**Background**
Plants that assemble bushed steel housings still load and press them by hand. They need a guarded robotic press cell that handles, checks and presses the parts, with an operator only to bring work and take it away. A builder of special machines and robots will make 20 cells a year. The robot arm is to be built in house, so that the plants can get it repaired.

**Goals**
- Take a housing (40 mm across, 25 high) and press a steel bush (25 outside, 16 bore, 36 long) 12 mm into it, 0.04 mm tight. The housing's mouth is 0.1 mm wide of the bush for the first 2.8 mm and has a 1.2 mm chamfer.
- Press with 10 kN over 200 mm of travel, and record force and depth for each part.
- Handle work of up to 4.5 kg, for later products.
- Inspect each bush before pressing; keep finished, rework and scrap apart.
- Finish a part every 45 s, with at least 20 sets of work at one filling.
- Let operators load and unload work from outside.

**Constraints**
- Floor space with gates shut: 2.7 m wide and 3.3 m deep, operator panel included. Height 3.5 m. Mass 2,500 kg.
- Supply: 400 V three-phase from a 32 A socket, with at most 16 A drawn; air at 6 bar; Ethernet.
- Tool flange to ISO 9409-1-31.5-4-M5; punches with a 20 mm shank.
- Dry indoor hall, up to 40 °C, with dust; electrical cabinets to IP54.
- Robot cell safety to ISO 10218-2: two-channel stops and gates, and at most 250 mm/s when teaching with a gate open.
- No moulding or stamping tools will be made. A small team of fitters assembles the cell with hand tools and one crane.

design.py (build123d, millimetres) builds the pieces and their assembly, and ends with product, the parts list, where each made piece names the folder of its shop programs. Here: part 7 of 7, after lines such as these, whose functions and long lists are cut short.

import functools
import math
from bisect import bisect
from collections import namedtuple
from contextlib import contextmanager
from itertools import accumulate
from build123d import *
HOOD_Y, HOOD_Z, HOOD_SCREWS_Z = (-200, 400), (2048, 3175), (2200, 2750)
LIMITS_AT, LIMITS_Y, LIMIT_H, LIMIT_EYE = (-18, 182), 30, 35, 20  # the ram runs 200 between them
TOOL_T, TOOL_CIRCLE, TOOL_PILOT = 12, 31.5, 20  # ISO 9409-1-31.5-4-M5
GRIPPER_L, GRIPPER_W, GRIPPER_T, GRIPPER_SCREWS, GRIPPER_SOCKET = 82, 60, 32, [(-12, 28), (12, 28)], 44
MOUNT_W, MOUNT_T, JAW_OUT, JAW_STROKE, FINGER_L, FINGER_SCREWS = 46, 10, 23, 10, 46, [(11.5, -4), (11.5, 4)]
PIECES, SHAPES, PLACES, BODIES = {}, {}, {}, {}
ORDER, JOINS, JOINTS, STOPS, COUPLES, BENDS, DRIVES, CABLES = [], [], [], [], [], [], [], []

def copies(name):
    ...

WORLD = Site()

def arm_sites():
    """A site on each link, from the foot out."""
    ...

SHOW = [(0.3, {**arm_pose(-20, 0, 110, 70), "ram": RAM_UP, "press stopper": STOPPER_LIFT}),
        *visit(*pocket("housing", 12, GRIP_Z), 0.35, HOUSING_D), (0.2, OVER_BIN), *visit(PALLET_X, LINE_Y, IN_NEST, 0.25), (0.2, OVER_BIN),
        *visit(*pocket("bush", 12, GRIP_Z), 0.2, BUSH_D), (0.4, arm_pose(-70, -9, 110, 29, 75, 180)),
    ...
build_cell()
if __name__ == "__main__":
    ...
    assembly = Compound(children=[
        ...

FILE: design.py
        *copies("Elbow"),  # Elbow
        *copies("Medium motor housing"),  # Medium motor housing
        *copies("Medium stator"),  # Medium stator
        *copies("Medium rotor shaft"),  # Medium rotor shaft
        *copies("Medium rotor"),  # Medium rotor
        *copies("Medium reducer"),  # Medium reducer
        *copies("Medium reducer output"),  # Medium reducer output
        *copies("Medium wave generator"),  # Medium wave generator
        *copies("Wrist root"),  # Wrist root
        *copies("Dowel 5x12"),  # Dowel 5x12
        *copies("Drive cheek"),  # Drive cheek
        *copies("Dowel 3x12"),  # Dowel 3x12
        *copies("Wrist reducer"),  # Wrist reducer
        *copies("Wrist reducer output"),  # Wrist reducer output
        *copies("Wrist wave generator"),  # Wrist wave generator
        *copies("Wrist head"),  # Wrist head
        *copies("Trunnion"),  # Trunnion
        *copies("Bend motor"),  # Bend motor
        *copies("Bend motor shaft"),  # Bend motor shaft
        *copies("Washer M4"),  # Washer M4
        *copies("Screw M4x16"),  # Screw M4x16
        *copies("Pulley 30"),  # Pulley 30
        *copies("Pulley 36"),  # Pulley 36
        *copies("Bend belt"),  # Bend belt
        *copies("Tiny motor housing"),  # Tiny motor housing
        *copies("Tiny stator"),  # Tiny stator
        *copies("Tiny rotor shaft"),  # Tiny rotor shaft
        *copies("Tiny rotor"),  # Tiny rotor
        *copies("Bearing 6800 inner"),  # Bearing 6800 inner
        *copies("Bearing 6800 outer"),  # Bearing 6800 outer
        *copies("Wave washer 19"),  # Wave washer 19
        *copies("Tiny end shield"),  # Tiny end shield
        *copies("Tiny brake"),  # Tiny brake
        *copies("Tiny brake disc"),  # Tiny brake disc
        *copies("Screw M2.5x12"),  # Screw M2.5x12
        *copies("Tiny encoder"),  # Tiny encoder
        *copies("Tiny encoder ring"),  # Tiny encoder ring
        *copies("Tiny reducer"),  # Tiny reducer
        *copies("Tiny reducer output"),  # Tiny reducer output
        *copies("Tiny wave generator"),  # Tiny wave generator
        *copies("Grommet 19x7"),  # Grommet 19x7
        *copies("Countersunk screw M5x20"),  # Countersunk screw M5x20
        *copies("Idle cheek"),  # Idle cheek
        *copies("Bearing 6805 inner"),  # Bearing 6805 inner
        *copies("Bearing 6805 outer"),  # Bearing 6805 outer
        *copies("Wrist coupling"),  # Wrist coupling
        *copies("Throat plate"),  # Throat plate
        *copies("Hub cap"),  # Hub cap
        *copies("Shroud"),  # Shroud
        *copies("Tool flange"),  # Tool flange
        *copies("Gripper mount"),  # Gripper mount
        *copies("Gripper"),  # Gripper
        *copies("Jaw"),  # Jaw
        *copies("Finger"),  # Finger
        *copies("Finger pad"),  # Finger pad
        *copies("O-ring 88x2.5"),  # O-ring 88x2.5
        *copies("Shoulder cap"),  # Shoulder cap
        *copies("O-ring 64x2.5"),  # O-ring 64x2.5
        *copies("Elbow cap"),  # Elbow cap
        *copies("O-ring 94x2.5"),  # O-ring 94x2.5
        *copies("Lower arm cap"),  # Lower arm cap
        *copies("O-ring 78x2.5"),  # O-ring 78x2.5
        *copies("Upper arm cap"),  # Upper arm cap
        *copies("Left upright"),  # Left upright
        *copies("Lower shelf"),  # Lower shelf
        *copies("Dowel 10x50"),  # Dowel 10x50
        *copies("Screw M12x50"),  # Screw M12x50
        *copies("Nose bush"),  # Nose bush
        *copies("Grease nipple"),  # Grease nipple
        *copies("Scale tape"),  # Scale tape
        *copies("Limit switch"),  # Limit switch
        *copies("Crosshead"),  # Crosshead
        *copies("Guide bush"),  # Guide bush
        *copies("Ram nose"),  # Ram nose
        *copies("Screw M16x60"),  # Screw M16x60
        *copies("Ram"),  # Ram
        *copies("Screw M6x45"),  # Screw M6x45
        *copies("Down buffer"),  # Down buffer
        *copies("Load cell"),  # Load cell
        *copies("Scale head"),  # Scale head
        *copies("Tool holder"),  # Tool holder
        *copies("Buffer"),  # Buffer
        *copies("Screw M12x30"),  # Screw M12x30
        *copies("Punch"),  # Punch
        *copies("Set screw M6x16"),  # Set screw M6x16
        *copies("Upper shelf"),  # Upper shelf
        *copies("Ram bush"),  # Ram bush
        *copies("Guide rod"),  # Guide rod
        *copies("Right upright"),  # Right upright
        *copies("Press foot"),  # Press foot
        *copies("Anvil shim"),  # Anvil shim
        *copies("Anvil plate"),  # Anvil plate
        *copies("Anvil"),  # Anvil
        *copies("Countersunk screw M12x35"),  # Countersunk screw M12x35
        *copies("Tie bar"),  # Tie bar
        *copies("Ball screw"),  # Ball screw
        *copies("Ball nut"),  # Ball nut
        *copies("Head plate"),  # Head plate
        *copies("Press motor"),  # Press motor
        *copies("Press motor shaft"),  # Press motor shaft
        *copies("Washer M8"),  # Washer M8
        *copies("Screw M8x45"),  # Screw M8x45
        *copies("Jack block"),  # Jack block
        *copies("Thrust bearing inner"),  # Thrust bearing inner
        *copies("Thrust bearing outer"),  # Thrust bearing outer
        *copies("Key"),  # Key
        *copies("Motor pulley"),  # Motor pulley
        *copies("Press belt"),  # Press belt
        *copies("Screw pulley"),  # Screw pulley
        *copies("Screw nut"),  # Screw nut
        *copies("Shaft washer"),  # Shaft washer
        *copies("Screw M8x16"),  # Screw M8x16
        *copies("Skirt"),  # Skirt
        *copies("Sight glass"),  # Sight glass
        *copies("Lubricator"),  # Lubricator
        *copies("Button screw M5x10"),  # Button screw M5x10
        *copies("Hood front"),  # Hood front
        *copies("Hood rear"),  # Hood rear
        *copies("Fan frame"),  # Fan frame
        *copies("Fan grille"),  # Fan grille
        *copies("Hose elbow"),  # Hose elbow
        *copies("Gland nut"),  # Gland nut
        *copies("Blanking plug"),  # Blanking plug
        *copies("Hood lid"),  # Hood lid
        *copies("Weld bush M5"),  # Weld bush M5
        *copies("Hood hatch"),  # Hood hatch
        *copies("Work lamp"),  # Work lamp
        *copies("Junction box"),  # Junction box
        *copies("Cable chain"),  # Cable chain
        *copies("Track stand"),  # Track stand
        *copies("Track"),  # Track
        *copies("Slot nut"),  # Slot nut
        *copies("Track bracket"),  # Track bracket
        *copies("Idler roller"),  # Idler roller
        *copies("End plate"),  # End plate
        *copies("Bearing 6004 inner"),  # Bearing 6004 inner
        *copies("Bearing 6004 outer"),  # Bearing 6004 outer
        *copies("End stop"),  # End stop
        *copies("Drive roller"),  # Drive roller
        *copies("Gearmotor"),  # Gearmotor
        *copies("Gearmotor output"),  # Gearmotor output
        *copies("Conveyor belt"),  # Conveyor belt
        *copies("Stopper"),  # Stopper
        *copies("Stopper rod"),  # Stopper rod
        *copies("Stopper plate"),  # Stopper plate
        *copies("Valve block"),  # Valve block
        *copies("Air unit"),  # Air unit
        *copies("Cable clip"),  # Cable clip
        *copies("Pallet sensor"),  # Pallet sensor
        *copies("Finger guard"),  # Finger guard
        *copies("Force amplifier"),  # Force amplifier
        *copies("Motor switch"),  # Motor switch
        *copies("Pallet"),  # Pallet
        *copies("Pallet tag"),  # Pallet tag
        *copies("Nest ring"),  # Nest ring
        *copies("Nest"),  # Nest
        *copies("Work housing"),  # Work housing
        *copies("Work bush"),  # Work bush
        *copies("Post foot"),  # Post foot
        *copies("Camera post"),  # Camera post
        *copies("Camera"),  # Camera
        *copies("Table post"),  # Table post
        *copies("Table top"),  # Table top
        *copies("Tray"),  # Tray
        *copies("Tall table post"),  # Tall table post
        *copies("Spare tray"),  # Spare tray
        *copies("Bin plate"),  # Bin plate
        *copies("Reject bin"),  # Reject bin
        *copies("Panel column"),  # Panel column
        *copies("Weld bush M12"),  # Weld bush M12
        *copies("Left sill"),  # Left sill
        *copies("Post"),  # Post
        *copies("Right sill"),  # Right sill
        *copies("Rear sill"),  # Rear sill
        *copies("Front sill"),  # Front sill
        *copies("Pane 500"),  # Pane 500
        *copies("Boom pane"),  # Boom pane
        *copies("Pane 770"),  # Pane 770
        *copies("Pane 620"),  # Pane 620
        *copies("Pane 680"),  # Pane 680
        *copies("Pane 540"),  # Pane 540
        *copies("Pane 350"),  # Pane 350
        *copies("Pane 455"),  # Pane 455
        *copies("Front top rail"),  # Front top rail
        *copies("Rear top rail"),  # Rear top rail
        *copies("Right top rail"),  # Right top rail
        *copies("Left top rail"),  # Left top rail
        *copies("Corner strap"),  # Corner strap
        *copies("Right bar"),  # Right bar
        *copies("Left bar"),  # Left bar
        *copies("Rear bar"),  # Rear bar
        *copies("Low bar"),  # Low bar
        *copies("Angle"),  # Angle
        *copies("Pendant bar"),  # Pendant bar
        *copies("Panel bar"),  # Panel bar
        *copies("Gusset"),  # Gusset
        *copies("Spacer"),  # Spacer
        *copies("Gate switch"),  # Gate switch
        *copies("Gate foot switch"),  # Gate foot switch
        *copies("Gate stile"),  # Gate stile
        *copies("Gate rail"),  # Gate rail
        *copies("Gate pane"),  # Gate pane
        *copies("Gate corner"),  # Gate corner
        *copies("Handle plate"),  # Handle plate
        *copies("Handle"),  # Handle
        *copies("Gate actuator"),  # Gate actuator
        *copies("Post leaf"),  # Post leaf
        *copies("Gate leaf"),  # Gate leaf
        *copies("Button screw M5x16"),  # Button screw M5x16
        *copies("Gate bar"),  # Gate bar
        *copies("Small gate rail"),  # Small gate rail
        *copies("Small gate pane"),  # Small gate pane
        *copies("Narrow gate rail"),  # Narrow gate rail
        *copies("Narrow gate pane"),  # Narrow gate pane
        *copies("Stop bracket"),  # Stop bracket
        *copies("Inside stop"),  # Inside stop
        *copies("Rear sensor"),  # Rear sensor
        *copies("Sensor hub"),  # Sensor hub
        *copies("Power shell"),  # Power shell
        *copies("Cabinet end"),  # Cabinet end
        *copies("Weld stud"),  # Weld stud
        *copies("Rim rail"),  # Rim rail
        *copies("Rim stile"),  # Rim stile
        *copies("Power gland plate"),  # Power gland plate
        *copies("Gland"),  # Gland
        *copies("Gear plate"),  # Gear plate
        *copies("Wire duct"),  # Wire duct
        *copies("Mounting rail"),  # Mounting rail
        *copies("Main switch handle"),  # Main switch handle
        *copies("Main switch"),  # Main switch
        *copies("Breaker"),  # Breaker
        *copies("Power terminals"),  # Power terminals
        *copies("Contactor"),  # Contactor
        *copies("Conveyor inverter"),  # Conveyor inverter
        *copies("Branch breaker"),  # Branch breaker
        *copies("Earth terminals"),  # Earth terminals
        *copies("Servo drive"),  # Servo drive
        *copies("Cabinet door"),  # Cabinet door
        *copies("Door gasket"),  # Door gasket
        *copies("Control shell"),  # Control shell
        *copies("Control gland plate"),  # Control gland plate
        *copies("Power supply"),  # Power supply
        *copies("Safety controller"),  # Safety controller
        *copies("Signal terminals"),  # Signal terminals
        *copies("Logic controller"),  # Logic controller
        *copies("Network switch"),  # Network switch
        *copies("Touch cradle"),  # Touch cradle
        *copies("Touch pendant"),  # Touch pendant
        *copies("Touch pendant screen"),  # Touch pendant screen
        *copies("Touch pendant stop"),  # Touch pendant stop
        *copies("Teach cradle"),  # Teach cradle
        *copies("Teach pendant"),  # Teach pendant
        *copies("Teach pendant screen"),  # Teach pendant screen
        *copies("Teach pendant stop"),  # Teach pendant stop
        *copies("Button box"),  # Button box
        *copies("Button box plate"),  # Button box plate
        *copies("Button box collar"),  # Button box collar
        *copies("Button box stop"),  # Button box stop
        *copies("Reset box knob"),  # Reset box knob
        *copies("Stop box"),  # Stop box
        *copies("Stop box knob"),  # Stop box knob
        *copies("Signal pole"),  # Signal pole
        *copies("Signal green lens"),  # Signal green lens
        *copies("Signal amber lens"),  # Signal amber lens
        *copies("Signal red lens"),  # Signal red lens
        *copies("Boom"),  # Boom
        *copies("Crush sleeve M12"),  # Crush sleeve M12
        *copies("Crush sleeve M6"),  # Crush sleeve M6
        *copies("Tube plug"),  # Tube plug
        *copies("Grommet 22x16"),  # Grommet 22x16
        *copies("Screw M12x70"),  # Screw M12x70
        *copies("Panel wrap"),  # Panel wrap
        *copies("Panel yoke"),  # Panel yoke
        *copies("Panel cheek"),  # Panel cheek
        *copies("Desk wrap"),  # Desk wrap
        *copies("Desk cheek"),  # Desk cheek
        *copies("Swivel head"),  # Swivel head
        *copies("Swivel flange"),  # Swivel flange
        *copies("Screen"),  # Screen
        *copies("Screen frame"),  # Screen frame
        *copies("Screen glass"),  # Screen glass
        *copies("Screen keypad"),  # Screen keypad
        *copies("Desk plate"),  # Desk plate
        *copies("Legend plate"),  # Legend plate
        *copies("Stop collar"),  # Stop collar
        *copies("Stop button"),  # Stop button
        *copies("Green button"),  # Green button
        *copies("Red button"),  # Red button
        *copies("Blue button"),  # Blue button
        *copies("Selector"),  # Selector
        *copies("Keyboard shelf"),  # Keyboard shelf
        *copies("Panel back"),  # Panel back
        *copies("Desk back"),  # Desk back
        *copies("Screw M6x65"),  # Screw M6x65
        *copies("Mains plug"),  # Mains plug
        *copies("Network plug"),  # Network plug
        *copies("Air coupling"),  # Air coupling
    ])
    product = {
        "name": "Robotic press cell with a six-axis arm",
        "yearly": 20,
        "pieces": PIECES, "bodies": BODIES, "joins": JOINS, "joints": JOINTS, "stops": STOPS, "couples": COUPLES, "bends": BENDS,
        "drives": DRIVES, "order": ORDER,
        # Before coating, the press's frame is screwed up with its bores in line on a mandrel, and the dowel holes are reamed through upright and shelf;
        # the four plates are marked and stay a set
        "tolerances": {"together": [[f"{side} upright", f"{level} shelf"] for side in ("Left", "Right") for level in ("Lower", "Upper")]},
        # Supply
        # 400 V three-phase 32 A: mains plug, main switch (6 mm2), 16 A breaker, power terminals (2.5 mm2); its earth core ends on the earth terminals,
        #   and the supply's feed takes earth on to those of the control cabinet. They bond to the gear plates, each of which has a wire to the frame
        #   and one to a stud on its shell; a second stud earths the door. Each motor is earthed in its lead: in the arm
        #   on a screw in its housing, whose bare seat bonds the casting; the upper arm has its own wire from the socket's shell.
        #   From the terminals: the arm's controller (2 kVA); the 24 V supply by a 3 A breaker; and, through two safety contactors, the servo drive
        #   and, by a 3 A breaker, the inverter.
        #   Controller, 325 V DC bus: one drive, brake output and encoder input a joint, by the harness to the arm's socket and an orange hybrid
        #   lead to each joint's plug (waist and shoulder 4 A, 12 A peak; elbow 2.4 A; roll 1.2 A; bend 0.7 A; flange 0.4 A). The last three and the gripper's
        #   pass the roll joint's slip ring; the flange's is coupled on the idle cheek.
        #   The brakes' 24 V, 2.4 A in all, passes the foot board, which clamps a coil that is let go 35 V above the supply, so that it drops in some 20 ms.
        #   Servo drive, 9 A, 27 A peak: press motor with its brake and encoder, by the field box and the black hose.
        #   Inverter, 0.4 A: gear motor, by the motor switch.
        # 24 V 10 A from the supply in the control cabinet: logic controller, network switch and safety controller by the signal terminals.
        #   By the trunk to the field box, and a lead each: operator terminal and desk buttons, touch pendant, signal tower, camera, code reader,
        #   sensor hubs with the rear sensor, pallet sensors, valve, work lamp, force amplifier with the load cell, junction box with the scale head and
        #   limit switches, gate switches, fans (in the hose). Gripper and teach pendant: from the controller.
        # Safety controller, two channels each. In, by the field box and the yellow safety trunk: 1 five stop buttons; 2 the four switches of the front
        #   gates; 3 the four of the left gates; 4 the two of the unload gate; 5 the touch pendant's enabling switch; 6 the mode key on the button box.
        #   By the arm's yellow lead: 7 the teach pendant's stop. 8, one channel each: reset, and the contactors' mirror contacts.
        #   Out, by the arm's yellow lead: 1 emergency stop; 2 guard stop; 3 enabling; 4 mode. 5 both contactors, by the grey lead; 6 safe torque off
        #   of servo drive and inverter, by their yellow lead; 7 the dump valve and 8 the gates' magnets, by the safety trunk.
        #   A stop button opens 1, 5, 6 and 7. An open gate opens only 2, 6 and 7: the arm halts on its path, the contactors stay in, and the cell goes on
        #   after shutting, reset and start. With the key at teach, the arm alone may move with a gate open, at 250 mm/s, while a pendant's enabling
        #   switch is held at its middle (the teach pendant's is wired to the arm's controller); press, conveyor and air stay off.
        # Ethernet: the plant's lead ends on the network switch. Green leads go from there to the logic controller, the arm's controller, the servo drive
        #   and on to the inverter, and to the switch in the field box, which serves operator terminal, touch pendant, camera and code reader.
        # Outside the cabinets' ducts each lead is drawn as one cable with all its cores; terminals and plugs on it aren't drawn
        # Air, 6 bar: coupling, filter regulator, dump valve, and a 3/2 valve for each stopper. The tubes are drawn as cables
        "cables": CABLES,
        "tools": [{"on": "Gripper-1", "at": arm_sites()[-1].point((0, 0, TOOL_T + MOUNT_T + GRIPPER_L + 30)), "payload_kg": 4.5}],
        "show": [{"move": move, "seconds": seconds} for seconds, move in SHOW],
        "spec": {"grams": 2050000,
                 "volts": 400, "size": [None, None, HOOD_Z[1]], "loads": [{"on": "Anvil-1", "newtons": 10500, "way": [0, 0, -1]}],
                 "work": [{"drive": "ram", "by": "motor", "out": "ram", "travel": LIMITS_AT[1] - LIMITS_AT[0], "newtons": 10000, "rated": 10500}]},
    }
